A solar cell plant moves cassettes in wheeled carts, which people now push between process stations. It needs an under-rack lifting mobile robot: a low, self-driving vehicle that runs under a cart, lifts it off its wheels, carries it and sets it down at any heading. The robot must also be able to turn beneath a lifted cart while the cart keeps its heading.

The floor is dry, indoors and shared with people on foot. It carries code marks for navigation. Each cart has a code label at the middle of its flat underside, and four pins, 6 mm thick and 6 mm long, on a 362 x 462 mm rectangle. The docking charger has two 48 V pins, 32 mm apart and 120 mm above the floor, which meet the robot's rear end.

The maker assembles industrial vehicles. It keeps one set of tooling per part, and builds at stations with two people, hand tools and a light hoist.

| Target or limit | Value |
|---|---|
| Yearly volume | 1,000 |
| Payload | 300 kg |
| Payload's centre of mass | within 50 mm of the middle; up to 0.8 m above the floor |
| Clear height under a cart | 285 mm |
| Lift of the cart's wheels off the floor | at least 30 mm, within 3 s |
| Width, for station entries | at most 600 mm |
| Circle swept when turning, between a cart's legs | at most 920 mm |
| Quarter turn of a laden cart | within 3 s |
| Travel speed | at least 1.5 m/s |
| Stopping distance, laden | at most 1.2 m |
| Floor waves under the wheels | ±8 mm |
| Robot's mass | at most 145 kg |
| Run time | 8 h at a mean draw of 110 W, 48 V |
| Safety | ISO 3691-4 |

**Design reasoning**

## 300 kg on a vehicle 255 mm high

I set the lowered top at 255 mm, which leaves 30 mm under the cart. Taking up that gap and raising the wheels by 30 mm needs 60 mm of stroke; I take 70.

With a robot of 128 kg, the laden total is 428 kg, or 4.2 kN. The lift also raises about 32 kg of its own parts: (300 + 32) × 9.81 = 3.26 kN.

Laden, the robot brakes at 1.2 m/s², which takes 428 × 1.2 = 514 N at the driven wheels. The high payload then tips weight forward, so grip matters more than motor power.

| Choice | Taken | Rejected, and why |
|---|---|---|
| Wheel suspension | Each driven wheel shares a rocker with a rear caster | Rigid wheels lose contact on waves. Springs set for the empty robot, 320 N a wheel, would need a friction of 514 / 640 = 0.8 to brake a load |
| Lift | Four cranks and links | A scissor starting at 10° needs 3.26 / tan 10° = 18.5 kN of push. Four screws need a drive loop that crosses the wheel motors |
| Turning the load | Large slewing ring | A central pivot blocks the camera's view of the cart's label |
| Frame | One iron casting | A welded tray needs separate towers, forks and seats, all held true while welding |

## Grip that grows with the load

The chassis stands on two front casters and two rocker pins. Each wheel is 85 mm ahead of its pin and each rear caster 177 mm behind, so the wheel takes 177 / 262, two thirds, of the pin's load. That is about 1.07 kN laden and 320 N empty, with no spring to set. The rocker swings from -3.5° to 3°, and rubber buffers end its travel.

The wheel is 160 mm in diameter. At 200 rpm it runs at 1.68 m/s.

## A lift between floor and carrier

Two crank shafts lie 190.5 mm apart in cast pedestals, which bridge the wheel motors. Cranks of 36 mm throw push 100 mm links. They stop 12° short of each dead centre, so the stroke is 2 × 36 × cos 12° = 70.4 mm.

A duplex chain drives the front shaft. A rod between two 32 mm levers turns the rear one. With the payload 50 mm to the rear, that shaft takes 74 % of the load. The rod pushes hardest at the top: 0.74 × 3.26 kN × 10.1 mm = 24.4 N m, with the lever 12° off level, gives 24.4 / (0.032 × sin 12°) = 3.7 kN. Its arch stands 23 mm off the line of push: 3,700 × 23 / 887 mm³ plus 15 MPa direct is about 110 MPa, low for S355.

At mid-stroke the links lean by 21° and push the carrier sideways with 3.26 × tan 21° = 1.25 kN. Four guide posts in bushes take this.

## Turning round a camera's view

The slewing ring has a 220 mm bore. A fixed camera looks up through it to the cart's label, and a second one looks down through the floor. No cable enters the plate, so it turns without a stop.

| Axis | Needed | Available |
|---|---|---|
| Each wheel | (428 × 0.5 m/s² + 3 % rolling drag) × 0.08 / 2 = 14 N m; 21 braking | 1.27 × 15 less losses = 18 N m; 50 peak |
| Lift crank | 3.26 kN × 38.3 mm = 125 N m; about 145 with friction, to be tested | 120 N m reducer × 25 / 15 less losses = 190 N m |
| Lift, holding | 125 N m | 1.5 N m brake × 267 = 400 N m |
| Turntable | cart 1 m square, 50 kg m², to 60°/s in 1 s: 52 N m | 0.64 × 210 less losses = 110 N m |

The front casters are rated at 150 kg. On the laden braking ramp, with the payload forward, they bear about 115 kg each on a level floor. They are fixed to the chassis, so on a twisted floor one of them can take up to about 230 kg. They must be a type rated for 250 kg; a taller one needs taller towers, and the computer on the left one leaves only about 10 mm for that.

## Pieces, and what 1,000 a year asks of them

Patterns and moulds pay at this volume; dies for the thick steel plates do not.

| Pieces | Material | Process and its demands |
|---|---|---|
| Chassis, rockers, pedestals | ductile iron | sand cast, milled; 2° draft, 2.5 mm stock on machined faces |
| Wheel hubs | cast iron | cast, turned |
| Drum | aluminium A356 | cast in a steel mould, milled; 1.5° draft |
| Carrier, cranks, links, lugs, levers, rod, motor mount | S355 steel | laser cut, then faced, bored or milled |
| Top plate, drive lids | aluminium 6061-T6 | laser cut, drilled or milled |
| Crank shafts, pins, pinion | 42CrMo4 | turned and ground; pins and pinion hardened, pinion hobbed |
| Guide posts | hardened shaft steel | turned, ground |
| Cover posts | free-cutting steel | turned |
| Covers, decks, panels, arches | PC-ABS | injection moulded, 2.5 to 3 mm walls |
| Gear guard, hub covers | ABS | injection moulded |
| Lenses, front window | PC | injection moulded |
| Tyres | TPU | moulded round the hubs |
| Bumpers | EPDM | moulded hollow, glued on over a ribbon switch |
| Camera panes | acrylic | laser cut |
| Brackets, cable bar | DC01 steel | laser cut; brackets bent |
| Charge block, contacts | bakelite, copper | milled; laser cut |
| Index plates, code plate | stainless steel 304 | laser cut |
| Stop board | FR4 | etched, soldered, varnished |

Motors, reducers, slewing ring, casters, chain, bearings, battery and the other electronics are bought.

## Power, stops and moving cables

The battery holds 48 × 20 = 960 Wh. It cuts the drives off at 5 % charge, which leaves 912 Wh against the 110 × 8 = 880 Wh needed. It feeds two two-axis servo drives through a 40 A fuse and a contactor. The charging contacts stay dead off the dock.

The scanner, two stop buttons and two bumpers report to a safety controller. It ramps the drives down, and after 1.4 s opens both channels of their safe torque off. A stop button or bumper also opens the contactor.

The wheel motors' cables have slack for the rockers. The turntable's three hang in a loop between the carrier and a bar on the left pedestal. All others stay still, and none crosses the chain.

## Building it up from the tray

1. Fit casters, rockers, lids, floor units and cameras to the chassis.
2. Build the lift frame on the bench, lower it onto four dowels, then add its motor and chain.
3. Add electronics, battery, carrier and slewing ring.
4. Fit bumpers, lights, panels and arches; slide gearmotors and wheels in from the sides.
5. Close with covers, decks, guard, drum and top plate.

The hoist must bear the finished 128 kg, and the link pins, up to 0.03 mm tight, need a bench press besides hand tools; the maker has yet to confirm both.

Wheels and gearmotors come out sideways. The battery comes out with the plate raised and the rear deck off: lifted 116 mm to clear the cover's edge, its strap is at 282 mm, under the plate at 317.

## Against the targets

| Target | Verdict |
|---|---|
| Payload 300 kg | missed so far: the rated torques suffice, but a front caster can pass its 150 kg when braking on a twisted floor; to be tested with stronger ones |
| Clear height 285 mm | met: 255 |
| Wheels lifted 30 mm in 3 s | met: 325 - 285 = 40 mm; 156° at 67.5°/s is 2.3 s, which leaves 0.7 s for ramps |
| Width 600 mm | met with the plate in line: 540 over the bumpers; turned across, the plate spans 702, so the controller must turn it back before an entry |
| Swept circle 920 mm | met: 819, from a body 778 long |
| Quarter turn in 3 s | met: 2.5 s with 1 s ramps |
| 1.5 m/s | met: 1.68 empty, 1.5 laden |
| Stop in 1.2 m | to be tested: the laden ramp takes 1.5² / 2.4 = 0.94 m, plus reaction; 0.26 m is left for that, or 0.17 s, and the delays of the new scanner, controller and drives must add up to less |
| Waves ±8 mm | met for the driven wheels if counted from the casters' plane: about 9 at the worse end; casters on crests with a wheel in a trough make 16, which would need more rocker travel (does the plant mean that?); front casters to be tested |
| Mass 145 kg | met by estimate: 128; to be weighed |
| 8 h at 110 W, 48 V | to be tested: a new pack suffices at 110 W by 4 %, but the second scanner can use up those (912 - 880) / 8 = 4 W; an aged one needs a charge within the 8 h (can the plant allow that?); the mean draw is to be measured |
| Cart pins, charger pins | met in nominal size: 6.6 mm holes on 362 x 462, whose 0.6 mm of play must cover the place errors of pins and holes (what tolerance do the carts keep?); contacts 32 mm apart at 119.5 mm; docking accuracy to be tested |
| ISO 3691-4 | missed so far: the scanner named has no safety rating, which detecting people needs; a safety-rated one must replace it, and takes more room in the nose |

These weak spots remain:

- **Friction.** With the payload high and 50 mm forward, braking at 1.5 m/s² would leave the wheels about 1.27 kN and need a friction of 0.5. Laden, the controller therefore keeps to 1.5 m/s and 1.2 m/s², for a friction of 514 / 1,270 = 0.4; a dusty floor calls for a still gentler ramp, which can miss the 1.2 m stop, so the plant must say how clean its floor stays. The laden ramp lasts 1.5 / 1.2 = 1.25 s, and the empty robot's, at 1.5 m/s², 1.68 / 1.5 = 1.12 s, so the safe torque off waits 1.4 s.
- **Reversing.** The body balances on the rocker pins, 85 mm behind the middle. With the payload high and 50 mm to the rear, braking backwards at 1.5 m/s² would tip it with 300 × 1.5 × 0.73 = 330 N m, against about 200 N m of weight, until the rockers meet their buffers. Only a gentle ramp keeps it down: in reverse the controller brakes at 0.6 m/s², which tips with 131 N m, and holds the speed to 0.5 m/s, to stop in 0.5² / 1.2 = 0.21 m.
- **Open gap.** The raised carrier leaves 55 mm above the deck, where fingers fit. It comes down only while the scanner's field is clear. A folding bellows must close the gap, and unclip from the rear deck so that the battery still comes out; where its folds lie has to be worked out.
- **Blind rear.** The 270° scanner does not see straight behind; only the bumper guards there. A second safety-rated scanner must watch it; room has to be found in a rear corner, since the battery leaves under 50 mm beside the charging port.
- **Heat.** Each servo drive's lid touches the chassis at three bosses only. Its temperature needs a test.
- **Casting.** The chassis floor is 6 mm thick and freezes first, so ribs must feed every heavy place.

The model below still lacks the new casters, both safety-rated scanners and the bellows. Its notes on stops still give 1.5 m/s² and 1.2 s for every case; the gentler ramps and the 1.4 s must replace them. I won't release it until all of this is done.

design.py (build123d, millimetres) builds the pieces and their assembly, and ends with product, the parts list, where each made piece names the folder of its shop programs. Its other words: bodies: what moves as one, the first standing still; joins: how the copies of a body hold; joints: a tree, each at 0 in the pose drawn; stops: copies that meet at the end of a range; loops: pins that close a linkage; couples: gears, screws, belts and cables; rolls: how it runs on the floor; cables: drawn only; order: each copy with the way it comes from, and how far; show: about six seconds of the product at work; along: threaded on before the wire is fixed; carries: the load of its use; yearly: how many are made in a year; spec: the ratings, loads, sizes and flows of such a product; drives: what moves each axis; tools: tool points with their payload; tolerances: datums, sizes and fits that matter, by piece. Part 1 of 4:

FILE: design.py
"""Under-rack lifting robot for 300 kg: two driven wheels, a crank lift and a turntable. The button end looks toward -y."""

import functools
import math

from build123d import *


# Body
HALF_W, HALF_L = 263, 382  # at the foot of the white covers
END_R, CORNER_R = 620, 105
LEAN = 3  # degrees that the covers lean in
WALL, SEAM = 3, 0.4
CORNER = 0.5  # radius of a moulding's inside corners, in walls; the outside of a corner is one wall rounder
EDGE_BREAK = 0.5  # on the cut edges that a hand meets
COVER_Z, SHOULDER_Z, DECK_Z, REAR_DECK_Z, PROW_Z = 52, 138, 152, 182, 184
SHOULDER = [(145, 5.6, 7.5), (150, 8.2, 15), (DECK_Z, 11, 24)]  # height, inset at the sides, inset at the ends
SHOULDER_INSIDE = [(143.5, 8.5, 10.3), (147.5, 10.6, 16.8), (DECK_Z - WALL, 13, 24.5)]
DECK_INSET, DECK_GAP = (13, 27.5), 0.8
REAR_DECK = [(DECK_Z - WALL, *DECK_INSET), (165, 13.8, 38), (177, 15.5, 56), (REAR_DECK_Z, 22, 80)]
REAR_DECK_INSIDE = [(DECK_Z - WALL - 1, 16, 30.4), (163.5, 16.8, 40.6), (174.6, 18.4, 57.6), (REAR_DECK_Z - WALL, 23, 80)]
DECK_SEAM_Y = -14
PROW = [(38, -298), (165, -186), (167, -95), (197, -28)]
PROW_R, PROW_DRAFT = 14, 2
TONGUE_W, TONGUE_Y = 130, -371  # the front deck reaches forward under the scanner
PANEL = [(51, 90), (90, 119), (232, 119)]  # upper edge of an end panel, from the middle out
PANEL_R, PANEL_Z, PANEL_DRAFT = 5, 51.5, 1
BEVEL_W, BEVEL_DEPTH, BEVEL_FADE = 10, 1.5, 8  # the white band is bevelled down to each panel; the bevel runs out in the corners
WINDOW_W, PORT_W, WINDOW_H, WINDOW_Z, WINDOW_R = 74, 82, 35, 119.5, 5  # the port is the rear window
WINDOW_FLANGE_T = 1.2
LENS_X, LENS_Y, LENS_Z = 190, -158, 66  # the two ends of a corner light, and its top
LENS_SCREWS = [(247, -180), (197, -334)]
ARCH_IN, ARCH_OUT, ARCH_X = 88, 97, 224  # ARCH_X: its inner edge, behind the whole tread
ARCH_T, ARCH_Z, SHUT_OFF = 2.5, 52.7, 3  # the legs end at ARCH_Z on the flank and slope down inward, where the mould's halves shut
BUMPER_Z, BUMPER_H, BUMPER_T, BUMPER_Y, BUMPER_RIBS = 27, 23, 7, -240, 3
RIBBON_H, RIBBON_T = 10, 2.5  # switch inside a bumper
BUMPER_WALL, BUMPER_FOOT, BUMPER_NIB = 1.6, (3, 1.2), 4  # a hollow section: its legs fold, and its nib presses the switch
BUTTONS = [(-167, 99), (-135, 99), (-167, 77), (-135, 77)]
PROJECTORS = [(-105, 100), (105, 100)]
STOP_BUTTON, STOP_DISH, STOP_SEAT, STOP_SUNK = (147, 89), 56, 46, 8
BUTTON_HOLE, PROJECTOR_HOLE = 16.2, 12.2  # 16 mm panel devices to IEC 60947-5-1; M12 barrels
SLOT_W, SLOT_H, SLOT_Z = 75, 16, 64  # for the depth camera
DISPLAY, DISPLAY_W, DISPLAY_H, DISPLAY_LAND = (-145, 90), 80, 48, 0.3
POSTS = [(236, -119), (75, -338)]  # carry covers and decks, on each side of each end
POST_D, POST_L, POST_SPIGOT, POST_STUD, FOOT_T = 14, 90, 10, 11, 4
PANEL_RIBS, PANEL_LUG_X, PANEL_LUG_Z = (125, 170), 150, 58  # back a panel's upper and lower edge against a blow on its stop button
PANEL_TABS, PANEL_TAB, PANEL_TAB_DRAFT = (100, 205), (12, 12, 2.2), 3  # reach behind the cover, against a pull on the button

# Chassis
CLEARANCE, RIM_Z = 20, 50
FLOOR_T, RIB_Z, RIB_T, WELL_T, PAD_Z, CAST_DRAFT = 6, 34, 11, 7, 36, 2  # the ribs are wide enough to feed the bosses
STOCK = 2.5  # on the faces of castings that are machined
RIBS_X, RIBS_Y = (98, 170), 146
BEAM_Y, BEAM_Z, BEAM_T = 171, 62, 8  # a deep rib from one rocker's fork to the other
CASTER_X, CASTER_Y, CASTER_H, CASTER_HOLES = 191, 262, 66, 48
CASTER_D, CASTER_TRAIL = 50, 16
TOWER_R, TOWER_Z, TOWER_HOLES = 58, 74, (38, 78)  # the front casters are screwed into closed towers
COLLAR_R, COLLAR_Z, NOTCH_W, NOTCH_Z = 50, 90, 28, 44  # the rear casters rise and fall in open collars
LID_T, LID_SCREWS, LID_EDGE = 8, [(34, -48), (-34, -48), (0, 59)], [(42, -56), (58, -18), (58, 20), (36, 50), (8, 68)]
FLOOR_WINDOW, FLOOR_PANE, PANE_T = 50, 64, 3  # for the camera that reads floor codes

# Wheel drives
WHEEL_D, WHEEL_W, WHEEL_X, TREAD = 160, 38, 226, 8  # WHEEL_X: its inner face
AXLE_Z = WHEEL_D / 2
HUB_COVER_D, HUB_COVER_T, HUB_COVER_PCD = 138, 2.5, 100
HUB_DISH, HUB_WEB, HUB_WEB_T, HUB_PILOT, HUB_PCD = 128, 20, 8, 25, 45
# Each rocker is a bogie: the wheel ahead of its pin takes two thirds of the pin's load, the rear caster one third, laden or empty
ROCKER_X, ROCKER_T, ROCKER_WEB, ROCKER_BOSS, ROCKER_R = CASTER_X, 18, 14, 32, 54
PIVOT_Y, PIVOT_Z, PIVOT_D, PIVOT_R, FORK_T = 85, 66, 16, 16, 11
CASTER_PAD, CASTER_PAD_T = 64, 10
ROCKER_RANGE = [-3.5, 3]  # the wheel rises 10 above the casters' plane, or sinks 9 under it
NOSE_Y, NOSE_Z, ARM_Z, ROCKER_BUFFER = -70, 59.8, 57, (25, 15)  # nose and arm land on rubber buffers
REDUCER_PILOT, REDUCER_PCD, REDUCER_FLANGE, REDUCER_FLANGE_T, REDUCER_BACK = 80, 92, 104, 8, 24
WHEEL_RATIO = 15
MOTOR_W, MOTOR_PILOT, MOTOR_PCD, MOTOR_SHAFT, MOTOR_FLANGE_T = 60, 50, 70, 14, 7  # 60 mm servo flange
MOTOR_L, TURN_MOTOR_L = 120, 101

# Lift
CHAIN_PITCH, CHAIN_ROLLER, CHAIN_H, CHAIN_ROWS = 12.7, 8.51, 11.81, 13.92  # ISO 606 08B-2
MOTOR_TEETH, SHAFT_TEETH, DRIVE_LINKS, DRIVE_PLANE = 15, 25, 46, -62.5
SHAFT_Y, SHAFT_Z = 95.25, 88
THROW, LINK_L, CRANK_START = 36, 100, 12  # the cranks stop 12 degrees short of each dead centre
CRANK_T, CRANK_HUB_R, EYE_R, LINK_T, LINK_W = 19, 22, 14, 11, 20
FACING = 1  # cranks, lugs, links and rod are faced down from the next plate, so that their circlips go in
LEVER_X, LEVER_T, LEVER_THROW, LEVER_HUB_R = 53, 25, 32, 26  # two levers and a rod keep the shafts in step
ROD_W, ROD_ARCH = 22, (17, 23)  # the rod arches over the shafts
PIN_D, PIN_BUSH, PIN_BUSH_L, PIN_COLLAR = 16, 18, 10, 4.5
PEDESTAL_X, PEDESTAL_T, PEDESTAL_TOP, PEDESTAL_FOOT, PEDESTAL_ARCH = 98, 32, 150, 16, (36, 124)
PEDESTAL_SCREW_Y, PEDESTAL_DOWEL_Y, PEDESTAL_END = 141, 155, 163
BEARING_D, BEARING_OD, BEARING_W, BEARING_FLOAT = 25, 52, 15, 0.25  # 6205; a shaft floats so far each way between its pedestals
SHAFT_D, SHIM_T = 30, 2
SPROCKET_T, SPROCKET_L, SPROCKET_HUBS = 7, 40, {MOTOR_TEETH: 45, SHAFT_TEETH: 70}
GUIDE_Y, GUIDE_D, GUIDE_BUSH, GUIDE_BUSH_L, GUIDE_L, GUIDE_SPIGOT = 54, 20, 23, 40, 130, 18
GUIDE_SEAT, GUIDE_SCREW, GUIDE_THREAD = 4, 10, 20  # a screw draws each post's end onto the floor of its seat in the carrier
GUIDE_PLAY = 0.25  # four posts run in two pedestals; the positions of seats and dowels add up to 0.2
DOWEL_SLOT, BUFFER_D, BUFFER_H, BUFFER_SUNK = 1.5, 20, 20, 2
BAR_W, BAR_SCREWS, BAR_TIES = 16, (72, 86), (142, 151, 160, 169)  # along y; the turntable's cables are tied under this bar
HANGER_AT, HANGER_W, HANGER_FOOT, HANGER_H, HANGER_SCREWS = (73, 150), 50, 22, 46, 38  # and to this bracket under the carrier
LIFT_SWITCH_R, SWITCH_GAP = 43, 1  # set by the switch's thread
LIFT_MOTOR_Z, LIFT_RATIO, LIFT_REDUCER_L, LIFT_PILOT, LIFT_PCD, LIFT_SHAFT = 106, 160, 105, 60, 70, 25
MOUNT_X, MOUNT_T, MOUNT_R, MOUNT_FEET, MOUNT_FOOT_T, MOUNT_TAIL = -25, 20, 44, 112, 16, 86  # the lift motor's bracket
JACK_GAP, JACK_LUG = 16, (14, 18, 54)  # a bolt in its tail bears on a lug of the chassis and takes the chain's pull
LUG_DROP, LUG_W, LUG_SCREWS = 16, 44, 30
CARRIER = [(122, -212), (157, -181), (159, -93), (188, -28), (188, 28), (158, 118), (75, 175)]
CARRIER_T, CARRIER_R, CARRIER_GAP, CARRIER_HOLE = 12, 12, 3, 124  # raised, it leaves an open gap; it is lowered only while the scanner's field is clear
RACK_PANE, RACK_PANE_PCD = 186, 168  # for the camera that reads the rack's code

# Turntable
MODULE, RING_TEETH, PINION_TEETH, TURN_RATIO, PINION_ANGLE = 2, 154, 22, 30, -94.5
RING_BORE, RING_RACE, RING_OD, RING_H, RING_STEP, RING_FACE = 220, 260, 300, 26, 2.5, 12
RING_IN_PCD, RING_OUT_PCD, RING_SCREWS = 238, 281, 12
PINION_HUB, PINION_HUB_L, TURN_SHAFT = 30, 10, 14
TURN_REDUCER_H, TURN_REDUCER_ARM = 98, 42
GUARD_H, GUARD_T, GUARD_NOSE = 18, 2.5, [(118, -126), (62, -206)]
GUARD_SCREWS, GUARD_HOLE = [(181, 0), (96, -174)], 5
DRUM_D, DRUM_H, DRUM_SKIRT, DRUM_LIP, DRUM_LIP_D, DRUM_WALL, DRUM_WEB = 347, 38, 6, 3.5, 336, 6, 9
INDEX_W, INDEX_T, INDEX_ANGLE, INDEX_Z = 20, 1.5, 15, 5  # the bright squares on the drum
DRUM_HOLE, DRUM_HOLE_ANGLE = 6, 24  # a blind hole beside each pair
PLATE_W, PLATE_L, PLATE_T, PLATE_END_R, PLATE_CORNER_R = 498, 702, 8, 600, 85
OPENING, PLATE_PCD, PLATE_SCREWS, PLATE_HOLES = 220, 324, 12, (362, 462)
TAG_Y, TAG_D, TAG_T, TAG_NECK, TAG_BOX = -252, 46, 3, 20, (37, 13)
CODE_Y, CODE_W, CODE_L, CODE_T, CODE_POCKET = 296, 95, 64, 1.5, 110  # the pocket runs out at the plate's end

# Electrics
SCANNER_Y, SCANNER_HEAD, SCANNER_TOP = -335, 34, 186
SCANNER_W, SCANNER_Z = 50, 110
SHEET_T, BEND_R = 3, 3
BRACKET_Y, BRACKET_W, BRACKET_TOP, BRACKET_FOOT, BRACKET_SCREWS = -360, 90, 144, 28, (56, -341)
CAMERA_W, CAMERA_H, CAMERA_Z, CAMERA_FOOT, CAMERA_SCREWS = 44, 36, (92, 138), 36, (26, 46)
BATTERY, BATTERY_Y, BATTERY_SCREWS = (256, 146, 122), 253, (272, 120)  # it lifts out behind the raised carrier, with the rear deck off
BOARD, BOARD_AT, BOARD_HOLES, BOARD_T, BOARD_POST = (100, 66), (-190, -152), (90, 56), 1.6, 8  # its length lies along y
DRIVE_AT, DRIVE_HOLES = (0, -12), 78  # on a lid
FUSE_AT, FUSE_HOLES = (0, 34), 62  # on the left lid
CONTACTOR_AT, CONTACTOR_HOLES = (-229, 166), 54
PRECHARGE_AT, PRECHARGE_HOLES = (-40, 134), 40
CONVERTER_AT, CONVERTER_HOLES = (-113, -208), 70
SAFETY_AT, SAFETY_HOLES = (192, -149), 70
SPEAKER_AT, SPEAKER_HOLES = (120, -204), 50
PLUG_W, PLUG_L = 10, 6
DUCT, DUCT_AT = (32, 226, 8), (-134, -9)  # keeps five cables down on the floor, under the left cranks
TIE_W, TIE_H = 20, RIB_Z - CLEARANCE - FLOOR_T  # the harness lies level on ribs and tie mounts
FLOOR_TIES = [(40, 100), (40, 50), (40, -50), (40, -118), (46, -166), (76, 70), (76, -70), (-2, -52), (-6, -104), (4, -212), (4, -298), (80, -220), (78, -314), (136, -322), (142, -172), (-78, -312), (-128, -312), (-136, -166)]
BEAM_TIES, CARRIER_TIES = (-20, 12), (-45, 30, 100)  # along x and along y
CONTACT_W, CONTACT_H, CONTACT_T, CONTACT_X = 20, 16, 6, 16
SLEEVE_D, TERMINAL_ROOM = 8, 24  # a sleeve carries the current from a contact to its terminal
BLOCK, BLOCK_SCREWS = (84, 38, 10), 70
DEPTH_SCREWS, FRONT_CAMERA_SCREWS, FRONT_CAMERA_T, SCANNER_SCREWS = 45, 22, 5, (40, 20)

# Threads: pitch, clearance hole, countersunk head
PITCH = {3: 0.5, 4: 0.7, 5: 0.8, 6: 1, 8: 1.25, 10: 1.5}
CLEAR = {3: 3.4, 4: 4.5, 5: 5.5, 6: 6.6, 8: 9, 10: 11}
SINK = 2.24  # ISO 10642 head, in diameters


def sin(degrees):
    return math.sin(math.radians(degrees))


def cos(degrees):
    return math.cos(math.radians(degrees))


def tan(degrees):
    return math.tan(math.radians(degrees))


def both(points):
    """Each point and its twin across the middle."""
    return [(s * x, *rest) for x, *rest in points for s in (1, -1)]


def four(points):
    """Each point in all four quarters."""
    return [(x, s * y) for s in (1, -1) for x, y in both(points)]


def closed(half):
    """A symmetric outline from its right half."""
    return half + [(-x, y) for x, y in half[::-1]]


def circle(pcd, count, start=0):
    return [(pcd / 2 * cos(start + 360 * k / count), pcd / 2 * sin(start + 360 * k / count)) for k in range(count)]


def grid(size, at=(0, 0)):
    return [(at[0] + x, at[1] + y) for x, y in four([(size[0] / 2, size[1] / 2)])]


def pair(at, dx=0, dy=0):
    return [(at[0] + s * dx / 2, at[1] + s * dy / 2) for s in (-1, 1)]


def chain_span(n1, n2, links):
    """Distance between the axes of two sprockets that a chain of so many links joins."""
    r1, r2 = (CHAIN_PITCH / 2 / sin(180 / n) for n in (n1, n2))
    span = CHAIN_PITCH * links / 4
    for _ in range(20):
        a = math.asin((r1 - r2) / span)
        span = (links - n1 * (0.5 + a / math.pi) - n2 * (0.5 - a / math.pi)) * CHAIN_PITCH / 2 / math.cos(a)
    return span


# Places that follow from the sizes
CRANK_X = PEDESTAL_X + PEDESTAL_T / 2 + SHIM_T
LINK_X = CRANK_X + CRANK_T + PIN_COLLAR + 0.2
ROD_X = LEVER_X - PIN_COLLAR - 0.2 - LINK_T
PIN_DY, PIN_Z = -THROW * sin(CRANK_START), SHAFT_Z - THROW * cos(CRANK_START)
LUG_Z = PIN_Z + math.sqrt(LINK_L**2 - PIN_DY**2)
CRANK_SWING, STROKE = 180 - 2 * CRANK_START, 2 * THROW * cos(CRANK_START)
CARRIER_Z = LUG_Z + LUG_DROP
RING_Z = CARRIER_Z + CARRIER_T
DRUM_Z = RING_Z + RING_STEP + RING_H
PLATE_Z = DRUM_Z + DRUM_H
GEAR_SPAN = MODULE * (RING_TEETH + PINION_TEETH) / 2
PINION_AT = (GEAR_SPAN * cos(PINION_ANGLE), GEAR_SPAN * sin(PINION_ANGLE))
HOME_SWITCH_AT = circle(RING_OUT_PCD, 1, -60)[0]
RING_DOWEL = (0, -RING_IN_PCD / 2)  # beside the pinion, where it sets the mesh
PANE_SCREWS = circle(RACK_PANE_PCD, 4)
DRIVE_SPAN = chain_span(SHAFT_TEETH, MOTOR_TEETH, DRIVE_LINKS)
DRIVE_SLOPE = math.degrees(math.asin((LIFT_MOTOR_Z - SHAFT_Z) / DRIVE_SPAN))
LIFT_MOTOR_Y = -SHAFT_Y - DRIVE_SPAN * cos(DRIVE_SLOPE)
FORK_GAP = ROCKER_BOSS + 2.4  # the rocker, two bush flanges and play
CASTERS = four([(CASTER_X, CASTER_Y)])
COLLARS, TOWERS = CASTERS[:2], CASTERS[2:]

UP = (Align.CENTER, Align.CENTER, Align.MIN)


def frame(origin, z, x=None):
    """A place with its axis along z."""
    return Plane(origin, x_dir=x or ((0, 1, 0) if abs(z[0]) > 0.9 else (1, 0, 0)), z_dir=z).location


def level(points, z):
    return [(x, y, z) for x, y in points]


def rod(d, z0, z1, mode=Mode.ADD):
    """A cylinder about the z axis of each present place."""
    with Locations((0, 0, (z0 + z1) / 2)):
        Cylinder(d / 2, abs(z1 - z0), mode=mode)


def block(w, l, z0, z1, mode=Mode.ADD):
    with Locations((0, 0, (z0 + z1) / 2)):
        Box(w, l, abs(z1 - z0), mode=mode)


def hole(d, depth, lead=0):
    """A hole down from each present place, with a lead-in chamfer or countersink."""
    add(turned([(0, 0), (d / 2 + lead, 0), *[(d / 2, -lead)] * bool(lead), (d / 2, -depth), (0, -depth)]), mode=Mode.SUBTRACT)


def countersunk(m, depth):
    hole(CLEAR[m], depth, (SINK * m - CLEAR[m]) / 2)


def tapped(m, depth):
    """A blind thread, and the core hole that runs three pitches past it."""
    core, end = round(m - PITCH[m], 1) / 2, depth + 3 * PITCH[m]
    add(turned([(0, 0), (m / 2, 0), (m / 2, -depth), (core, -depth), (core, -end), (0, -end)]), mode=Mode.SUBTRACT)


def rounded(points, r):
    with BuildSketch() as outline:
        Polygon(*points, align=None)
        fillet(outline.vertices(), r)
    return outline.sketch.face()


def turned(profile):
    """The solid of a half section [(radius, z), ...] about the z axis."""
    return Solid.revolve(Face(Wire.make_polygon([(r, 0, z) for r, z in profile])), 360, Axis.Z)


def inside_corners(shape, least=35):
    """The edges at which two faces meet in a hollow corner, by that many degrees or more."""
    normals = {}
    for face in shape.faces():
        for edge in face.edges():
            normals.setdefault(edge, []).append(face.normal_at(edge @ 0.5))
    return ShapeList(edge for edge, (a, *b) in normals.items() if b and a.get_angle(b[0]) > least and shape.is_inside(edge @ 0.5 + (a - b[0]) * 0.02))


def round_top(solid, r):
    return solid.fillet(r, solid.edges().group_by(Axis.Z)[-1])


def frustum(x, y, *rows):
    """A flat-faced block through level rectangles: height, width, length."""
    rings = [[(x + u * w / 2, y + v * l / 2, z) for u, v in ((1, 1), (-1, 1), (-1, -1), (1, -1))] for z, w, l in rows]
    sides = [[a[k - 1], a[k], b[k], b[k - 1]] for a, b in zip(rings, rings[1:]) for k in range(4)]
    return Solid(Shell([Face(Wire.make_polygon(corners)) for corners in (rings[0], rings[-1], *sides)]))


def barrel(w, l, end_r, corner_r, z=0):
    """Straight sides at x = w, crowned ends at y = l, round corners."""
    x, centre = w - corner_r, l - end_r
    y = centre + math.sqrt((end_r - corner_r) ** 2 - x**2)
    a = math.degrees(math.asin(x / (end_r - corner_r)))
    meet, mid = (end_r * sin(a), centre + end_r * cos(a)), (x + corner_r * sin(45 + a / 2), y + corner_r * cos(45 + a / 2))
    edges = []
    for s in (1, -1):
        p = [Vector(s * u, s * v, z) for u, v in ((w, -y), (w, y), mid, meet, (0, l), (-meet[0], meet[1]), (-mid[0], mid[1]), (-w, y))]
        edges += [Edge.make_line(*p[:2]), *(Edge.make_three_point_arc(*p[k : k + 3]) for k in (1, 3, 5))]
    return Wire(edges)


def plan(z, side, end=None):
    """The body's outline at height z, set in from the covers' foot."""
    return barrel(HALF_W - side, HALF_L - (side if end is None else end), END_R - side, CORNER_R - side, z)


def leaning(z0, z1, inset=0, lean=LEAN, foot=COVER_Z):
    """The outline drawn up from z0 to z1, leaning in; at the height foot it is set in by inset."""
    z, height = (z0, z1 - z0) if lean > 0 else (z1, z0 - z1)
    base = Face(plan(z, inset + (z - foot) * tan(lean)))
    return Solid.extrude_taper(base if base.normal_at().Z * height > 0 else -base, (0, 0, height), abs(lean))


def upright(z0, z1, side, end=None):
    return Solid.extrude(Face(plan(z0, side, end)), (0, 0, z1 - z0))


def ahead(face, y0=-200, y1=-400):
    """An outline in x and z, drawn through the front end."""
    return Solid.extrude(Plane.XZ.offset(-y0) * face, (0, y1 - y0, 0))


def narrowing(face, y, reach, draft=PANEL_DRAFT):
    """An outline in x and z that is true at y, drawn through the front end; it narrows toward the front, for a mould."""
    return Solid.make_loft([Plane.XZ.offset(d - y) * face.outer_wire().offset_2d(-d * tan(draft)) for d in (-reach, reach)], ruled=True)


def end_foot(x):
    """A place on the floor under the front end's foot, with its y pointing inward."""
    a = math.degrees(math.asin(x / END_R))
    return Location((x, END_R - HALF_L - END_R * cos(a), 0), a)


def on_panel(x, z):
    """A place on the front end's face, with its axis square to that face."""
    r = END_R - (z - COVER_Z) * tan(LEAN)
    a = math.degrees(math.asin(x / r))
    return frame((x, END_R - HALF_L - r * cos(a), z), (sin(a) * cos(LEAN), -cos(a) * cos(LEAN), sin(LEAN)), (cos(a), sin(a), 0))


# ---------------------------------------------------------------- covers


@functools.cache
def skin():
    """The white band's outer form."""
    rows = [(SHOULDER_Z, (SHOULDER_Z - COVER_Z) * tan(LEAN)), *SHOULDER]
    return leaning(COVER_Z, SHOULDER_Z).fuse(Solid.make_loft([plan(*row) for row in rows]))


@functools.cache
def room():
    rows = [(SHOULDER_Z - 1, WALL + (SHOULDER_Z - 1 - COVER_Z) * tan(LEAN)), *SHOULDER_INSIDE]
    return leaning(COVER_Z - 1, SHOULDER_Z - 1, WALL).fuse(Solid.make_loft([plan(*row) for row in rows]))


def panel_form(grow=0):
    """What an end panel takes of the front end; its sides have draft for the cover's core."""
    (x0, z0), (x1, z1), (x2, z2) = PANEL
    half = [(x2 + grow + 2, RIM_Z - 10), (x2 + grow, z2 + grow), (x1 - grow / 3, z1 + grow), (x0 - grow / 3, z0 + grow)]
    return narrowing(rounded(closed(half), PANEL_R), -HALF_L + 2, 90)


def bevel_outline():
    """In x and z, a little larger than the right bevel."""
    (x0, z0), (x1, z1), (x2, _) = PANEL
    top = z1 + BEVEL_W + 1
    return Face(Wire.make_polygon([(x0 - 2 * BEVEL_W, z0 - 1), (x0 + 2, z0 - 1), (x1 + 2, z1 - 1), (x2 - PANEL_R, z1 - 1), (x2 - PANEL_R, top), (x1 - BEVEL_W / 2, top)]))


@functools.cache
def bevels():
    """What the bevels take off a cover. The edge under the window, where the gate lies, stays square."""
    edge, slope = PANEL[1][1], BEVEL_DEPTH / BEVEL_W
    insets = [(z, (z - COVER_Z) * tan(LEAN) + BEVEL_DEPTH - (z - edge) * slope) for z in (edge - 2, edge + BEVEL_W + 2)]
    low, high = ((on_panel(*corner) * Pos(0, 0, -BEVEL_DEPTH)).position for corner in PANEL[:2])
    with BuildPart() as p:
        add(ahead(bevel_outline(), -CASTER_Y))
        add(Solid.make_loft([plan(z, inset - BEVEL_FADE, inset) for z, inset in insets], ruled=True), mode=Mode.SUBTRACT)
        add(leaning(COVER_Z, DECK_Z, BEVEL_DEPTH).rotate(Axis(low, high - low), math.degrees(math.atan(slope))), mode=Mode.SUBTRACT)
        mirror(about=Plane.YZ)
    return p.part


def window_outline(grow=0, width=WINDOW_W):
    return Pos(0, WINDOW_Z) * rounded(closed([(width / 2 + grow, s * (WINDOW_H / 2 + grow)) for s in (-1, 1)]), WINDOW_R + grow)


def arch_outline(r, bottom):
    """In y and z: round over the axle, with legs that spread a little below it."""
    spread = (AXLE_Z - bottom) * tan(CAST_DRAFT)
    with BuildSketch() as outline:
        with BuildLine():
            ThreePointArc((r, AXLE_Z), (0, AXLE_Z + r), (-r, AXLE_Z))
            Polyline((-r, AXLE_Z), (-r - spread, bottom), (r + spread, bottom), (r, AXLE_Z))
        make_face()
    return Plane.YZ * outline.sketch.face()


def tongue(grow=0):
    return rounded(closed([(TONGUE_W / 2 + grow, TONGUE_Y - grow), (TONGUE_W / 2 + 14 + grow, TONGUE_Y + 34)]), 4)


def panel_rib():
    """Hangs from a cover's shoulder to behind its panel's upper edge."""
    edge = PANEL[1][1]
    side = [(7.3, edge - 6), (6.8, edge + 1.4), (5, edge + 1.4), (6.2, SHOULDER_Z), (9, SHOULDER_Z + 6), (16.4, DECK_Z - WALL), (15.8, edge - 6)]
    with BuildPart() as p:
        extrude(Plane.YZ * Face(Wire.make_polygon(side)), 2, both=True)
        add(frustum(0, 0, (edge - 7, 1.2, 40), (DECK_Z, 2, 40)), mode=Mode.INTERSECT)
    return p.part


def cover(front):
    """A white wraparound cover, drawn at the front end."""
    with BuildPart() as p:
        add(skin())
        add(room(), mode=Mode.SUBTRACT)
        add(upright(SHOULDER_Z, DECK_Z + 1, *(v - DECK_GAP for v in DECK_INSET)), mode=Mode.SUBTRACT)
        with Locations((0, HALF_L / 2)):
            block(2 * HALF_L, HALF_L + 2, 0, PROW_Z, Mode.SUBTRACT)
        extrude(arch_outline(ARCH_OUT + SEAM, RIM_Z), HALF_L, both=True, mode=Mode.SUBTRACT)
        add(panel_form(SEAM), mode=Mode.SUBTRACT)
        add(ahead(window_outline(0, WINDOW_W if front else PORT_W)), mode=Mode.SUBTRACT)
        if front:
            extrude(Pos(0, 0, SHOULDER_Z) * (tongue(SEAM) & Face(plan(0, 10, 18))), DECK_Z - SHOULDER_Z, dir=(0, 0, 1), mode=Mode.SUBTRACT)
        with Locations(*(end_foot(s * x) for x in PANEL_RIBS for s in (1, -1))):
            add(panel_rib())
        add(bevels(), mode=Mode.SUBTRACT)
        (side_x, side_y), (end_x, end_y) = POSTS
        with BuildSketch(Plane.XY.offset(DECK_Z - 2 * WALL)):  # tabs for the posts
            with Locations(*both([(side_x + 4, side_y)])):
                Rectangle(27, 20)
            with Locations(*both([(end_x, end_y - 7)])):
                Rectangle(20, 32)
            with Locations(*both([(HALF_W - DECK_INSET[0] - 2, -CASTER_Y + 30)])):
                Rectangle(11, 20)  # the deck's edge rests here
        extrude(amount=WALL)
        with Locations(*level(both(POSTS), DECK_Z)):
            hole(CLEAR[4] + 1, 3 * WALL)
        if front:
            extrude(Pos(0, 0, DECK_Z - WALL) * tongue(SEAM), WALL + 1, dir=(0, 0, 1), mode=Mode.SUBTRACT)
            notch = [(LENS_Y + SEAM + 1, RIM_Z), (LENS_Y + SEAM, LENS_Z + SEAM), (-HALF_L, LENS_Z + SEAM), (-HALF_L, RIM_Z)]
            extrude(Plane.YZ * Face(Wire.make_polygon(notch)), HALF_L, both=True, mode=Mode.SUBTRACT)
    return p.part


def make_front_cover():
    return cover(True)


def make_rear_cover():
    return cover(False)


FOOT_W, FOOT_TIP, FOOT_SEAT = 20, 9.5, (2, 5)  # a foot's width, how far it passes its post, and where its flat seat starts and ends
FOOT_EYE = POST_SPIGOT + 0.5  # drilled; the post's spigot stands in it, and its shoulder keeps the foot down


def foot(length):
    """A tab that reaches from a post toward -y and grows there, for draft.."""
    rows = [(y, FOOT_W + y / 12, FOOT_T + 2 * (y - min(max(y, FOOT_SEAT[0]), FOOT_SEAT[1])) * tan(0.7)) for y in (-FOOT_TIP, *FOOT_SEAT, length)]
    return Plane.XZ * Pos(0, FOOT_T / 2) * frustum(0, 0, *rows)


RELIEF_D, RELIEF_W, TOMMY_HOLE = 4.6, 2, 5
POST_TOP = FOOT_T + POST_L
COVER_POST = [(0, -POST_STUD), (2.3, -POST_STUD), (3, 0.7 - POST_STUD), (3, -RELIEF_W), (RELIEF_D / 2, -RELIEF_W), (RELIEF_D / 2, 0), (POST_SPIGOT / 2, 0), (POST_SPIGOT / 2, FOOT_T), (POST_D / 2 - 0.3, FOOT_T), (POST_D / 2, FOOT_T + 0.3), (POST_D / 2, POST_TOP), (0, POST_TOP)]


def make_cover_post():
    """Its M6 stud draws the spigot onto the iron."""
    with BuildPart() as p:
        add(turned(COVER_POST))
        with Locations((0, 0, POST_TOP)):
            tapped(4, 10)
        with Locations(frame((POST_D / 2, 0, POST_TOP - 25), (1, 0, 0))):
            hole(TOMMY_HOLE, POST_D)
    return p.part


def stop_dish(grow=0):
    """The hollow in which a stop button sits, or what is left of the panel behind it."""
    slope = (STOP_DISH - STOP_SEAT) / 2 / STOP_SUNK
    seat = STOP_SEAT / 2 + grow * (math.hypot(1, slope) - slope)
    dish = turned([(0, -STOP_SUNK - grow), (seat, -STOP_SUNK - grow), (seat + slope * (STOP_SUNK + grow + 2), 2), (0, 2)])
    return on_panel(*STOP_BUTTON) * dish.fillet(CORNER * WALL + grow, dish.edges().filter_by(GeomType.CIRCLE).group_by(Axis.Z)[0])


def panel_tabs(inset):
    """Rise from a panel's back to behind its cover.."""
    (w, h, t), edge = PANEL_TAB, PANEL[1][1]
    band = leaning(edge - h, edge + h, inset) - leaning(RIM_Z, DECK_Z, WALL + t)
    outline = rounded(closed([(w / 2, edge - 5), (w / 2, edge - 5 + h)]), 2)
    return [narrowing(Pos(x, 0) * outline, on_panel(x, edge).position.Y, 30, -PANEL_TAB_DRAFT) & band for tab in PANEL_TABS for x in (tab, -tab)]


def panel_moulding(front):
    """A black end panel before its holes are drilled, drawn at the front end."""
    with BuildPart() as p:
        add(leaning(PANEL_Z, SHOULDER_Z))
        add(leaning(RIM_Z, SHOULDER_Z + 1, WALL), mode=Mode.SUBTRACT)
        for x, y in both(POSTS[1:]):
            add(Pos(x, y, COVER_Z) * foot(42) & leaning(RIM_Z, SHOULDER_Z, 1))
        add(stop_dish(WALL) & leaning(RIM_Z, SHOULDER_Z, 1))
        fillet(inside_corners(p.part).filter_by(lambda edge: edge.center().Z > COVER_Z), CORNER * WALL)  # the roots of dish and feet
        add(stop_dish(), mode=Mode.SUBTRACT)
        add(panel_tabs(WALL / 2))
        add(panel_form(), mode=Mode.INTERSECT)
        add(panel_tabs(WALL + 0.2))
        if front:
            with BuildSketch(Plane.XZ.offset(HALF_L - 10)):
                with Locations((0, SLOT_Z)):
                    SlotOverall(SLOT_W, SLOT_H)
            extrude(amount=20, mode=Mode.SUBTRACT)
            with Locations(*both([(LENS_X - SEAM + 40, -CASTER_Y)])):
                block(80, 240, RIM_Z, LENS_Z + SEAM, Mode.SUBTRACT)
        else:
            with BuildSketch(Plane(on_panel(*DISPLAY)).offset(-2.4)):  # a flat land for the display's bezel
                RectangleRounded(DISPLAY_W + 9, DISPLAY_H + 6, 5)
            extrude(amount=2.4 + DISPLAY_LAND, taper=25)
            opening = Pos(DISPLAY[0] + 0.3, DISPLAY[1]) * rounded(closed([(DISPLAY_W / 2 - 3, s * (DISPLAY_H / 2 - 2)) for s in (-1, 1)]), 2)
            add(narrowing(opening, on_panel(*DISPLAY).position.Y, 25, -PANEL_DRAFT), mode=Mode.SUBTRACT)
    return p.part


STOP_PLACE = on_panel(*STOP_BUTTON) * Pos(0, 0, -STOP_SUNK)
BUTTON_PLACES, PROJECTOR_PLACES = ([on_panel(*spot) for spot in spots] for spots in (BUTTONS, PROJECTORS))


def panel_holes(front):
    """Diameter, depth and places."""
    eyes = [Pos(x, y, COVER_Z + FOOT_T) for x, y in both(POSTS[1:])]
    return [(BUTTON_HOLE, WALL, [STOP_PLACE] + BUTTON_PLACES * front), (FOOT_EYE, FOOT_T, eyes)] + [(PROJECTOR_HOLE, WALL, PROJECTOR_PLACES)] * front


def panel(front):
    with BuildPart() as p:
        add(panel_moulding(front))
        for d, depth, places in panel_holes(front):
            with Locations(*places):
                rod(d, -depth - 1, 1, Mode.SUBTRACT)
    return p.part


def make_front_panel():
    return panel(True)


def make_rear_panel():
    return panel(False)


def make_window():
    """Flush in the front cover, bonded behind it by its flange."""
    with BuildPart() as p:
        add(leaning(PANEL[0][1], DECK_Z) & narrowing(window_outline(-0.3), on_panel(0, WINDOW_Z).position.Y, 12))
        add(leaning(PANEL[0][1], DECK_Z, WALL) & ahead(Pos(0, WINDOW_Z - 2) * rounded(closed([(WINDOW_W / 2 + 6, s * (WINDOW_H / 2 - 1)) for s in (-1, 1)]), 3)))
        add(leaning(COVER_Z, DECK_Z + 1, WALL + WINDOW_FLANGE_T), mode=Mode.SUBTRACT)
    return p.part


def carrier_outline(grow=0):
    outline = rounded(closed(CARRIER), CARRIER_R)
    return Face(outline.outer_wire().offset_2d(grow)) if grow else outline


def prow(inset, top):
    """The raised V round the lift; the scanner looks back along its flanks."""
    outline = rounded(closed(PROW + [(PROW[-1][0], 60)]), PROW_R).outer_wire()
    rows = [Pos(0, 0, z) * outline.offset_2d((PROW_Z - z) * tan(PROW_DRAFT) - inset + 0.01) for z in (SHOULDER_Z, top)]
    return round_top(Solid.make_loft(rows, ruled=True), (CORNER + 1) * WALL - inset)


@functools.cache
def front_deck_form(inset):
    """All that lies under the front deck's outer face, or under its inner face."""
    with BuildPart() as p:
        block(2 * HALF_L, 2 * HALF_L + 200, RIM_Z, DECK_Z - inset)
        with Locations(frame((0, 0, AXLE_Z), (1, 0, 0))):  # humps over the wheels
            Cylinder(REAR_DECK_Z - AXLE_Z - inset, 2 * HALF_L)
        add(prow(inset, PROW_Z - inset))
        fillet(inside_corners(p.part), CORNER * WALL + inset)
    return p.part


def make_front_deck():
    with BuildPart() as p:
        add(upright(DECK_Z - WALL, PROW_Z + 1, *DECK_INSET))
        extrude(Pos(0, 0, DECK_Z - WALL) * tongue(), WALL, dir=(0, 0, 1))
        add(front_deck_form(0), mode=Mode.INTERSECT)
        add(front_deck_form(WALL), mode=Mode.SUBTRACT)
        split(bisect_by=Plane.XZ.offset(SEAM - DECK_SEAM_Y), keep=Keep.TOP)
        extrude(Pos(0, 0, PROW_Z - WALL - 1) * carrier_outline(CARRIER_GAP), 2 * WALL, dir=(0, 0, 1), mode=Mode.SUBTRACT)
        with Locations((0, SCANNER_Y, DECK_Z)):
            hole(SCANNER_HEAD + 3, WALL)
        with Locations(*level(both(POSTS), DECK_Z)):
            hole(CLEAR[4] + 1, WALL)
    return p.part


@functools.cache
def rear_deck_form():
    return Solid.make_loft([plan(*row) for row in REAR_DECK])


REAR_POSTS = [(x, -y) for x, y in both(POSTS)]
WELL_D = 10  # sunk seat of a cover screw


def make_rear_deck():
    with BuildPart() as p:
        add(Solid.make_loft([plan(*row) for row in REAR_DECK_INSIDE]))
        with Locations(*level(REAR_POSTS, DECK_Z - WALL)):  # wells for the screws
            Cone(WELL_D / 2 + 2, WELL_D / 2 + 2.6, REAR_DECK_Z - DECK_Z + WALL, align=UP, mode=Mode.SUBTRACT)
    with BuildPart() as deck:
        add(rear_deck_form())
        add(p.part, mode=Mode.SUBTRACT)
        split(bisect_by=Plane.XZ.offset(-DECK_SEAM_Y), keep=Keep.BOTTOM)
        extrude(arch_outline(ARCH_OUT + 1, RIM_Z), HALF_L, both=True, mode=Mode.SUBTRACT)
        add([frustum(s * (ARCH_X - 1.7), 0, (AXLE_Z + ARCH_OUT - 5, 2, 16), (REAR_DECK_Z - WALL / 2, 2.4, 16.4)) for s in (1, -1)])  # back the arches' crowns
        extrude(Pos(0, 0, DECK_Z) * carrier_outline(CARRIER_GAP), PROW_Z - DECK_Z, dir=(0, 0, 1), mode=Mode.SUBTRACT)
        with Locations(*level(REAR_POSTS, DECK_Z)):
            Cone(WELL_D / 2, WELL_D / 2 + 0.6, PROW_Z - DECK_Z, align=UP, mode=Mode.SUBTRACT)
            hole(CLEAR[4] + 1, WALL)
    return deck.part


def side_plane(inset=0):
    """The right flank of the covers."""
    return Plane((HALF_W - inset, 0, COVER_Z), x_dir=(0, 1, 0), z_dir=(cos(LEAN), 0, sin(LEAN)))


def arch_form(inset=0):
    """A solid arch that narrows outward, for draft, and ends on the flank; or the room inside it."""
    rows = [Pos(x, 0, 0) * arch_outline(ARCH_OUT - inset - (x - ARCH_X) * tan(1), RIB_Z).outer_wire() for x in (ARCH_X - inset, HALF_W + 2)]
    form = Solid.make_loft(rows, ruled=True).split(side_plane(inset), keep=Keep.BOTTOM)
    if inset:  # the outer edge stays square, flush with the covers
        form = form.fillet(CORNER * inset, form.faces().sort_by(Axis.X)[-1].edges().sort_by(Axis.Z)[1:])
    return form


ARCH_SOLE = Plane((HALF_W, 0, ARCH_Z), z_dir=(-sin(SHUT_OFF), 0, cos(SHUT_OFF)))
ARCH_EYES = [(POSTS[0][0], s * POSTS[0][1]) for s in (1, -1)]


def arch_moulding():
    """A wheel arch before the eyes of its feet are drilled."""
    with BuildPart() as p:
        add(arch_form())
        for x, y in ARCH_EYES:  # a foot for each post, on an arm from the leg
            near, far = ARCH_OUT - 2, abs(y) - FOOT_W / 2 + 2
            arm = frustum(0, 0, (0, far - near, FOOT_T - 0.2), (x - ARCH_X + FOOT_TIP - 1, far - near - 0.8, FOOT_T - 1))
            add(frame((ARCH_X, math.copysign((near + far) / 2, y), COVER_Z + FOOT_T / 2), (1, 0, 0)) * arm)
            add(Location((x, y, COVER_Z), -90) * foot(x - ARCH_X))
        fillet(inside_corners(p.part).filter_by(lambda edge: abs(edge.center().Y) < ARCH_OUT + ARCH_T and edge.center().Z > COVER_Z + 1), CORNER * ARCH_T)  # the arms' roots
        add(arch_form(ARCH_T), mode=Mode.SUBTRACT)
        split(bisect_by=ARCH_SOLE, keep=Keep.TOP)
        with Locations(frame((HALF_W, 0, AXLE_Z), (1, 0, 0))):
            Cylinder(ARCH_IN, 30, mode=Mode.SUBTRACT)
    return p.part


def make_wheel_arch():
    with BuildPart() as p:
        add(arch_moulding())
        with Locations(*ARCH_EYES):
            rod(FOOT_EYE, RIM_Z, COVER_Z + 2 * FOOT_T, Mode.SUBTRACT)
    return p.part


def corner(z0, z1, x=LENS_X, y=LENS_Y):
    return Solid.make_box(HALF_W, HALF_L, z1 - z0, Plane((x, y - HALF_L, z0)))


def make_right_lens():
    with BuildPart() as p:
        add(leaning(COVER_Z, LENS_Z, -0.5))
        add(leaning(RIM_Z, LENS_Z + 1, 2.5, lean=-1), mode=Mode.SUBTRACT)
        with BuildSketch(Plane.XY.offset(COVER_Z)) as tabs:
            with Locations(LENS_SCREWS[0]):
                SlotCenterPoint((14, 0), (28, 0), 14)
            with Locations(LENS_SCREWS[1]):
                SlotCenterPoint((0, -14), (0, -28), 14)
        add(extrude(amount=WALL, mode=Mode.PRIVATE) & leaning(RIM_Z, LENS_Z, 1))
        add(corner(RIM_Z, LENS_Z + 1), mode=Mode.INTERSECT)
        with Locations(*level(LENS_SCREWS, COVER_Z + WALL)):
            hole(CLEAR[4], WALL)
    return p.part


def make_left_lens():
    with BuildPart() as p:
        add(mirror(make_right_lens(), Plane.YZ, mode=Mode.PRIVATE))
    return p.part


def make_right_led_strip():
    """Stuck to the inside of a lens."""
    with BuildPart() as p:
        add(leaning(COVER_Z + 4, LENS_Z - 2, 2.5, lean=-1))
        add(leaning(RIM_Z, LENS_Z, 4.5, lean=-1), mode=Mode.SUBTRACT)
        add(corner(RIM_Z, LENS_Z, LENS_X + 3, LENS_Y - 3), mode=Mode.INTERSECT)
    return p.part


def make_left_led_strip():
    with BuildPart() as p:
        add(mirror(make_right_led_strip(), Plane.YZ, mode=Mode.PRIVATE))
    return p.part


def rim(z0, z1, inset=0):
    """The chassis' outer face, which has a casting's draft."""
    return leaning(z0, z1, inset + 0.5, CAST_DRAFT, RIM_Z)


RIBBON_Z = BUMPER_Z + (BUMPER_H - RIBBON_H) / 2


def make_bumper():
    step, low, high = BUMPER_H / BUMPER_RIBS, BUMPER_Z + BUMPER_WALL, BUMPER_Z + BUMPER_H - BUMPER_WALL
    foot_h, foot_t = BUMPER_FOOT
    with BuildPart() as hollow:
        add(upright(low, high, 2 + BUMPER_WALL - BUMPER_T))
        add([rim(z, z + foot_h, -foot_t) for z in (low, high - foot_h)], mode=Mode.SUBTRACT)
        add(upright((low + high - BUMPER_NIB) / 2, (low + high + BUMPER_NIB) / 2, -BUMPER_T) - rim(low, high, -RIBBON_T), mode=Mode.SUBTRACT)
        split(bisect_by=Plane.XZ.offset(20 - BUMPER_Y), keep=Keep.TOP)
    with BuildPart() as p:
        add(upright(BUMPER_Z, BUMPER_Z + BUMPER_H, 2 - BUMPER_T))
        for k in range(BUMPER_RIBS):
            rows = [(0.4, 2), (2, 0), (step - 2, 0), (step - 0.4, 2)]
            add(Solid.make_loft([plan(BUMPER_Z + k * step + z, inset - BUMPER_T) for z, inset in rows], ruled=True))
        split(bisect_by=Plane.XZ.offset(-BUMPER_Y), keep=Keep.TOP)
        add(rim(CLEARANCE, RIM_Z + 1), mode=Mode.SUBTRACT)
        add(hollow.part, mode=Mode.SUBTRACT)
    return p.part


def make_ribbon_switch():
    """Sold straight, and bent round the rim as it is stuck on.."""
    with BuildPart() as p:
        add(rim(RIBBON_Z + 0.3, RIBBON_Z + RIBBON_H - 0.3, 0.2 - RIBBON_T))
        add(rim(CLEARANCE, RIM_Z), mode=Mode.SUBTRACT)
        split(bisect_by=Plane.XZ.offset(22 - BUMPER_Y), keep=Keep.TOP)
    return p.part


def plate_outline():
    return Face(barrel(PLATE_W / 2, PLATE_L / 2, PLATE_END_R, PLATE_CORNER_R))


def code_pocket():
    with BuildSketch() as outline:
        with Locations((0, CODE_Y - (CODE_L + 1) / 2)):
            RectangleRounded(CODE_POCKET, 2 * CODE_L, 6.5, align=(Align.CENTER, Align.MIN))
    return outline.sketch.face()


def make_top_plate():
    with BuildPart() as p:
        extrude(plate_outline(), PLATE_T, dir=(0, 0, 1))
        extrude(Pos(0, 0, PLATE_T) * code_pocket(), CODE_T + 0.5, dir=(0, 0, -1), mode=Mode.SUBTRACT)
        with Locations((0, 0, PLATE_T)):
            hole(OPENING, PLATE_T)
            with Locations((0, TAG_Y)):
                hole(TAG_D + 0.5, TAG_T)
                hole(TAG_NECK + 0.5, PLATE_T)
        chamfer(p.edges().group_by(Axis.Z)[-1], EDGE_BREAK)
        with Locations((0, 0, PLATE_T)):
            with Locations(*circle(PLATE_PCD, PLATE_SCREWS)):
                countersunk(8, PLATE_T)
            with Locations(*grid(PLATE_HOLES)):  # for a cart's locating pins
                countersunk(6, PLATE_T)
        chamfer(p.edges().group_by(Axis.Z)[0], EDGE_BREAK)
    return p.part


# ---------------------------------------------------------------- chassis

MOUNT_AT = (MOUNT_X - MOUNT_T / 2, LIFT_MOTOR_Y)
JACK_Y = LIFT_MOTOR_Y + MOUNT_TAIL + JACK_GAP  # the lug's face
BUFFER_SEATS = [(s * ROCKER_X, y) for s in (1, -1) for y in (BEAM_Y, NOSE_Y)]
PEDESTAL_DOWELS = four([(PEDESTAL_X, PEDESTAL_DOWEL_Y)])
FORKS = both([(ROCKER_X, PIVOT_Y)])
FORK_FLOOR, FORK_LEDGE = PIVOT_Z - PIVOT_R - 4, PIVOT_Z - 13  # how far down the cheeks are milled, inside and outside
CHEEK_X = (FORK_GAP + FORK_T) / 2
PIN_SCREWS = both([(ROCKER_X + CHEEK_X, PIVOT_Y)])  # set screws that keep the rockers' pins from turning
BUMPER_LEADS = [(50, -HALF_L), (-50, HALF_L)]
# Threads in the floor's pads: size and places
PAD_TAPS = {
    "pedestal": (8, four([(PEDESTAL_X, PEDESTAL_SCREW_Y)])),
    "mount": (8, pair(MOUNT_AT, dy=MOUNT_FEET)),
    "buffer": (6, BUFFER_SEATS),
    "battery": (6, grid(BATTERY_SCREWS, (0, BATTERY_Y))),
    "bracket": (5, four([(BRACKET_SCREWS[0] / 2, BRACKET_SCREWS[1])]) + pair((0, CAMERA_SCREWS[1]), dx=CAMERA_SCREWS[0])),
    "unit": (4, [place for unit_at, holes in ((CONTACTOR_AT, CONTACTOR_HOLES), (PRECHARGE_AT, PRECHARGE_HOLES), (CONVERTER_AT, CONVERTER_HOLES), (SAFETY_AT, SAFETY_HOLES), (SPEAKER_AT, SPEAKER_HOLES)) for place in pair(unit_at, dy=holes)]),
    "board": (3, grid(BOARD_HOLES[::-1], BOARD_AT)),
}
PAD_D, SEAT_D, FOOT_RING_D = 12, 27, 126
ROUND_PADS = [at for key in ("battery", "bracket", "unit", "board") for at in PAD_TAPS[key][1]]
MOUNT_TOE = MOUNT_FEET / 2 + 12
PEDESTAL_PAD_L = 44
PEDESTAL_PADS = [(x, y, PEDESTAL_T + 2, PEDESTAL_PAD_L) for x, y in four([(PEDESTAL_X, RIBS_Y)])]
MOUNT_PAD = (MOUNT_AT[0], (LIFT_MOTOR_Y - MOUNT_TOE + JACK_Y) / 2, MOUNT_T + 4, JACK_Y - LIFT_MOTOR_Y + MOUNT_TOE)
RIM_TAPS = [(6, POST_STUD + 2, four(POSTS)), (4, 10, both(LENS_SCREWS))]  # size, depth, places
RIM_BOSSES = [place for _, _, places in RIM_TAPS for place in places]
PANEL_LUGS = four([tuple((end_foot(PANEL_LUG_X) * Pos(0, WALL + 1.6 + PAD_D / 2)).position)[:2]])
CASTER_SCREWS = [at for caster in CASTERS for at in grid((CASTER_HOLES, CASTER_HOLES), caster)]
TOWER_TAPS = grid(TOWER_HOLES, TOWERS[1])
LID_BOSSES = [(x + u, y + v) for x, y in COLLARS for u, v in LID_SCREWS]
CEILING_D, SPEAKER_PORT = 96, 22
DRAINS = four([(66, 205), (140, 70)])  # they also hold the casting on the machine
CASTER_WELL = [(TOWER_R - FLOOR_T, CLEARANCE), (TOWER_R - FLOOR_T - 1.5, CASTER_H - STOCK), (0, CASTER_H - STOCK)]


def mound(x, y, w, l, z0, z1, draft=CAST_DRAFT, cove=0):
    """A block of w by l at its top, which spreads toward its foot."""
    rows = [(z0, 2 * cove), (z0 + 0.3 * cove, 0.6 * cove), (z0 + cove, 0)][: 3 if cove else 1] + [(z1, 0)]
    return frustum(x, y, *((z, *(size + more + 2 * (z1 - z) * tan(draft) for size in (w, l))) for z, more in rows))


def boss(d, z0, z1, mode=Mode.ADD, cove=0):
    """A drafted round boss of d at its top, with a cove at its foot."""
    r = d / 2 + (z1 - z0) * tan(CAST_DRAFT)
    add(turned([(0, z0), *([(r + cove, z0), (r + 0.3 * cove, z0 + 0.3 * cove), (r - cove * tan(CAST_DRAFT), z0 + cove)] if cove else [(r, z0)]), (d / 2, z1), (0, z1)]), mode=mode)

def web(x, y, z0):
    """The thin floor freezes before a boss, so a web feeds the boss from the nearest rib or pedestal pad.."""
    lengthwise = RIBS_X if abs(y) > RIBS_Y else RIBS_X[1:]
    crosswise = (RIBS_Y + PEDESTAL_PAD_L / 2 if abs(abs(x) - PEDESTAL_X) < PEDESTAL_T / 2 else RIBS_Y, CASTER_Y)
    ends = [(x, math.copysign(v, y)) for v in crosswise] + [(math.copysign(u, x), y) for u in lengthwise]
    u, v = min(ends, key=lambda end: math.dist(end, (x, y)))
    return mound((x + u) / 2, (y + v) / 2, abs(x - u) or RIB_T, abs(y - v) or RIB_T, z0, RIB_Z, cove=2)


def chassis_casting(stock=STOCK):
    floor, fork_x = CLEARANCE + FLOOR_T, ROCKER_X - CHEEK_X
    lug_w, lug_l, lug_z = JACK_LUG
    with BuildPart() as ribs:
        add([mound(x, y, RIB_T, HALF_L - RIBS_Y, floor, RIB_Z, cove=2) for x, y in four([(RIBS_X[0], (HALF_L + RIBS_Y) / 2)])])  # the pedestals bridge the middle
        add([mound(s * RIBS_X[1], 0, RIB_T, 2 * HALF_L, floor, RIB_Z, cove=2) for s in (1, -1)])
        add([mound(0, s * y, 2 * HALF_W, RIB_T, floor, RIB_Z, cove=2) for y in (RIBS_Y, CASTER_Y) for s in (1, -1)])
        add(mound((MOUNT_X - PEDESTAL_X) / 2, -RIBS_Y - 8, MOUNT_X + PEDESTAL_X, 28, floor, RIB_Z, cove=2))  # ties the lift motor's pad to a pedestal's
        add([mound(x, y, 40, 76, floor, RIB_Z) for x, y in four([(HALF_W - 14, CASTER_Y + 7)])])  # tie towers and collars to the rim, no higher than the ribs, so that they freeze with them
        add([mound(x, y, 14, WELL_T, floor, RIM_Z - 1) for x, y in both([(HALF_W - 9, LENS_SCREWS[0][1])])])  # and the lights' bosses
        add([mound(x, y, WELL_T, 34, floor, RIM_Z - 1) for x, y in both(LENS_SCREWS[1:])])
        with Locations(*TOWERS, *COLLARS):
            boss(FOOT_RING_D, floor, RIB_Z, cove=2)  # a ring at the foot joins the ribs round each tower and collar
        add([web(x, y, floor) for x, y in ROUND_PADS + BUFFER_SEATS + four(POSTS) + PANEL_LUGS])
        add([mound(x, y, HALF_W - ARCH_X + 6, WELL_T, floor, RIM_Z - 0.5, cove=3) for x, y in four([((HALF_W + ARCH_X) / 2 - 3, ARCH_OUT - WELL_T / 2)])])  # with the arches, these keep the tyres' spray in their wells
        add(rim(CLEARANCE, RIM_Z, 3), mode=Mode.INTERSECT)
    with BuildPart() as p:
        add(rim(CLEARANCE, RIM_Z))
        add(Solid.make_loft([plan(z, FLOOR_T + inset) for z, inset in ((floor, 4), (floor + 3, 1), (RIM_Z + 1, 0))], ruled=True), mode=Mode.SUBTRACT)
        add(ribs.part)
        add(mound(0, BEAM_Y, 2 * fork_x, BEAM_T, floor, BEAM_Z, cove=3))
        reach = CASTER_Y - COLLAR_R + 6 - PIVOT_Y
        add([mound(x, y, BEAM_T, reach, floor, BEAM_Z, cove=3) for x, y in both([(fork_x, PIVOT_Y + reach / 2)])])
        with Locations(*TOWERS):
            boss(2 * TOWER_R - 3, floor, TOWER_Z + stock, cove=3)
            add(turned([(0, CLEARANCE), *CASTER_WELL]), mode=Mode.SUBTRACT)
        with Locations(*LID_BOSSES):
            boss(PAD_D, floor, COLLAR_Z, cove=2)  # a lid stands on three, so they stay as cast
        with Locations(*COLLARS):
            boss(2 * TOWER_R - 1, floor, COLLAR_Z - 1, cove=3)
            with Locations((0, 0, CLEARANCE)):
                Cone(COLLAR_R, COLLAR_R + 1.8, COLLAR_Z + STOCK - CLEARANCE, align=UP, mode=Mode.SUBTRACT)
            add(frustum(0, -COLLAR_R, (NOTCH_Z, NOTCH_W, 30), (COLLAR_Z, NOTCH_W + 3, 30)), mode=Mode.SUBTRACT)  # for the rocker's arm
        with Locations(*ROUND_PADS):
            boss(PAD_D, floor, PAD_Z + stock, cove=2)
        with Locations(*BUFFER_SEATS):
            boss(SEAT_D, floor, PAD_Z + stock, cove=3)
        for d, places in ((POST_D, four(POSTS)), (PAD_D, both(LENS_SCREWS))):
            with Locations(*places):
                boss(d, floor, COVER_Z + stock, cove=2)
        with Locations(*PANEL_LUGS):
            boss(PAD_D, floor, PANEL_LUG_Z, cove=2)
        add([mound(*pad, floor, PAD_Z + stock) for pad in (*PEDESTAL_PADS, MOUNT_PAD)])
        add(mound(MOUNT_AT[0], JACK_Y + (lug_l - STOCK) / 2, lug_w, lug_l + STOCK, floor, lug_z))
        cheek = [(floor, FORK_T + 6, 2 * PIVOT_R + 12), (PIVOT_Z + 7, FORK_T + 3.6, 2 * PIVOT_R), (PIVOT_Z + PIVOT_R, FORK_T + 3, PIVOT_R)]
        add([frustum(*place, *cheek) for fork in FORKS for place in pair(fork, dx=2 * CHEEK_X)])  # two cheeks carry each rocker's pin
        well = [(CLEARANCE - 1, 80, 132), (RIM_Z + 1, 83, 2 * ARCH_IN - 4)]  # the wheel and its rocker dip through the floor
        dip = 2 * (WHEEL_X - ROCKER_X) + ROCKER_T + 8
        add([frustum(s * (WHEEL_X + 38), 0, *well) for s in (1, -1)] + [mound(s * WHEEL_X, 0, dip, 64, CLEARANCE - 1, floor + 1, -CAST_DRAFT) for s in (1, -1)], mode=Mode.SUBTRACT)
        with Locations((0, 0, CLEARANCE)):
            Cone(FLOOR_WINDOW / 2, FLOOR_WINDOW / 2 + 0.3, FLOOR_T, align=UP, mode=Mode.SUBTRACT)
    return p.part
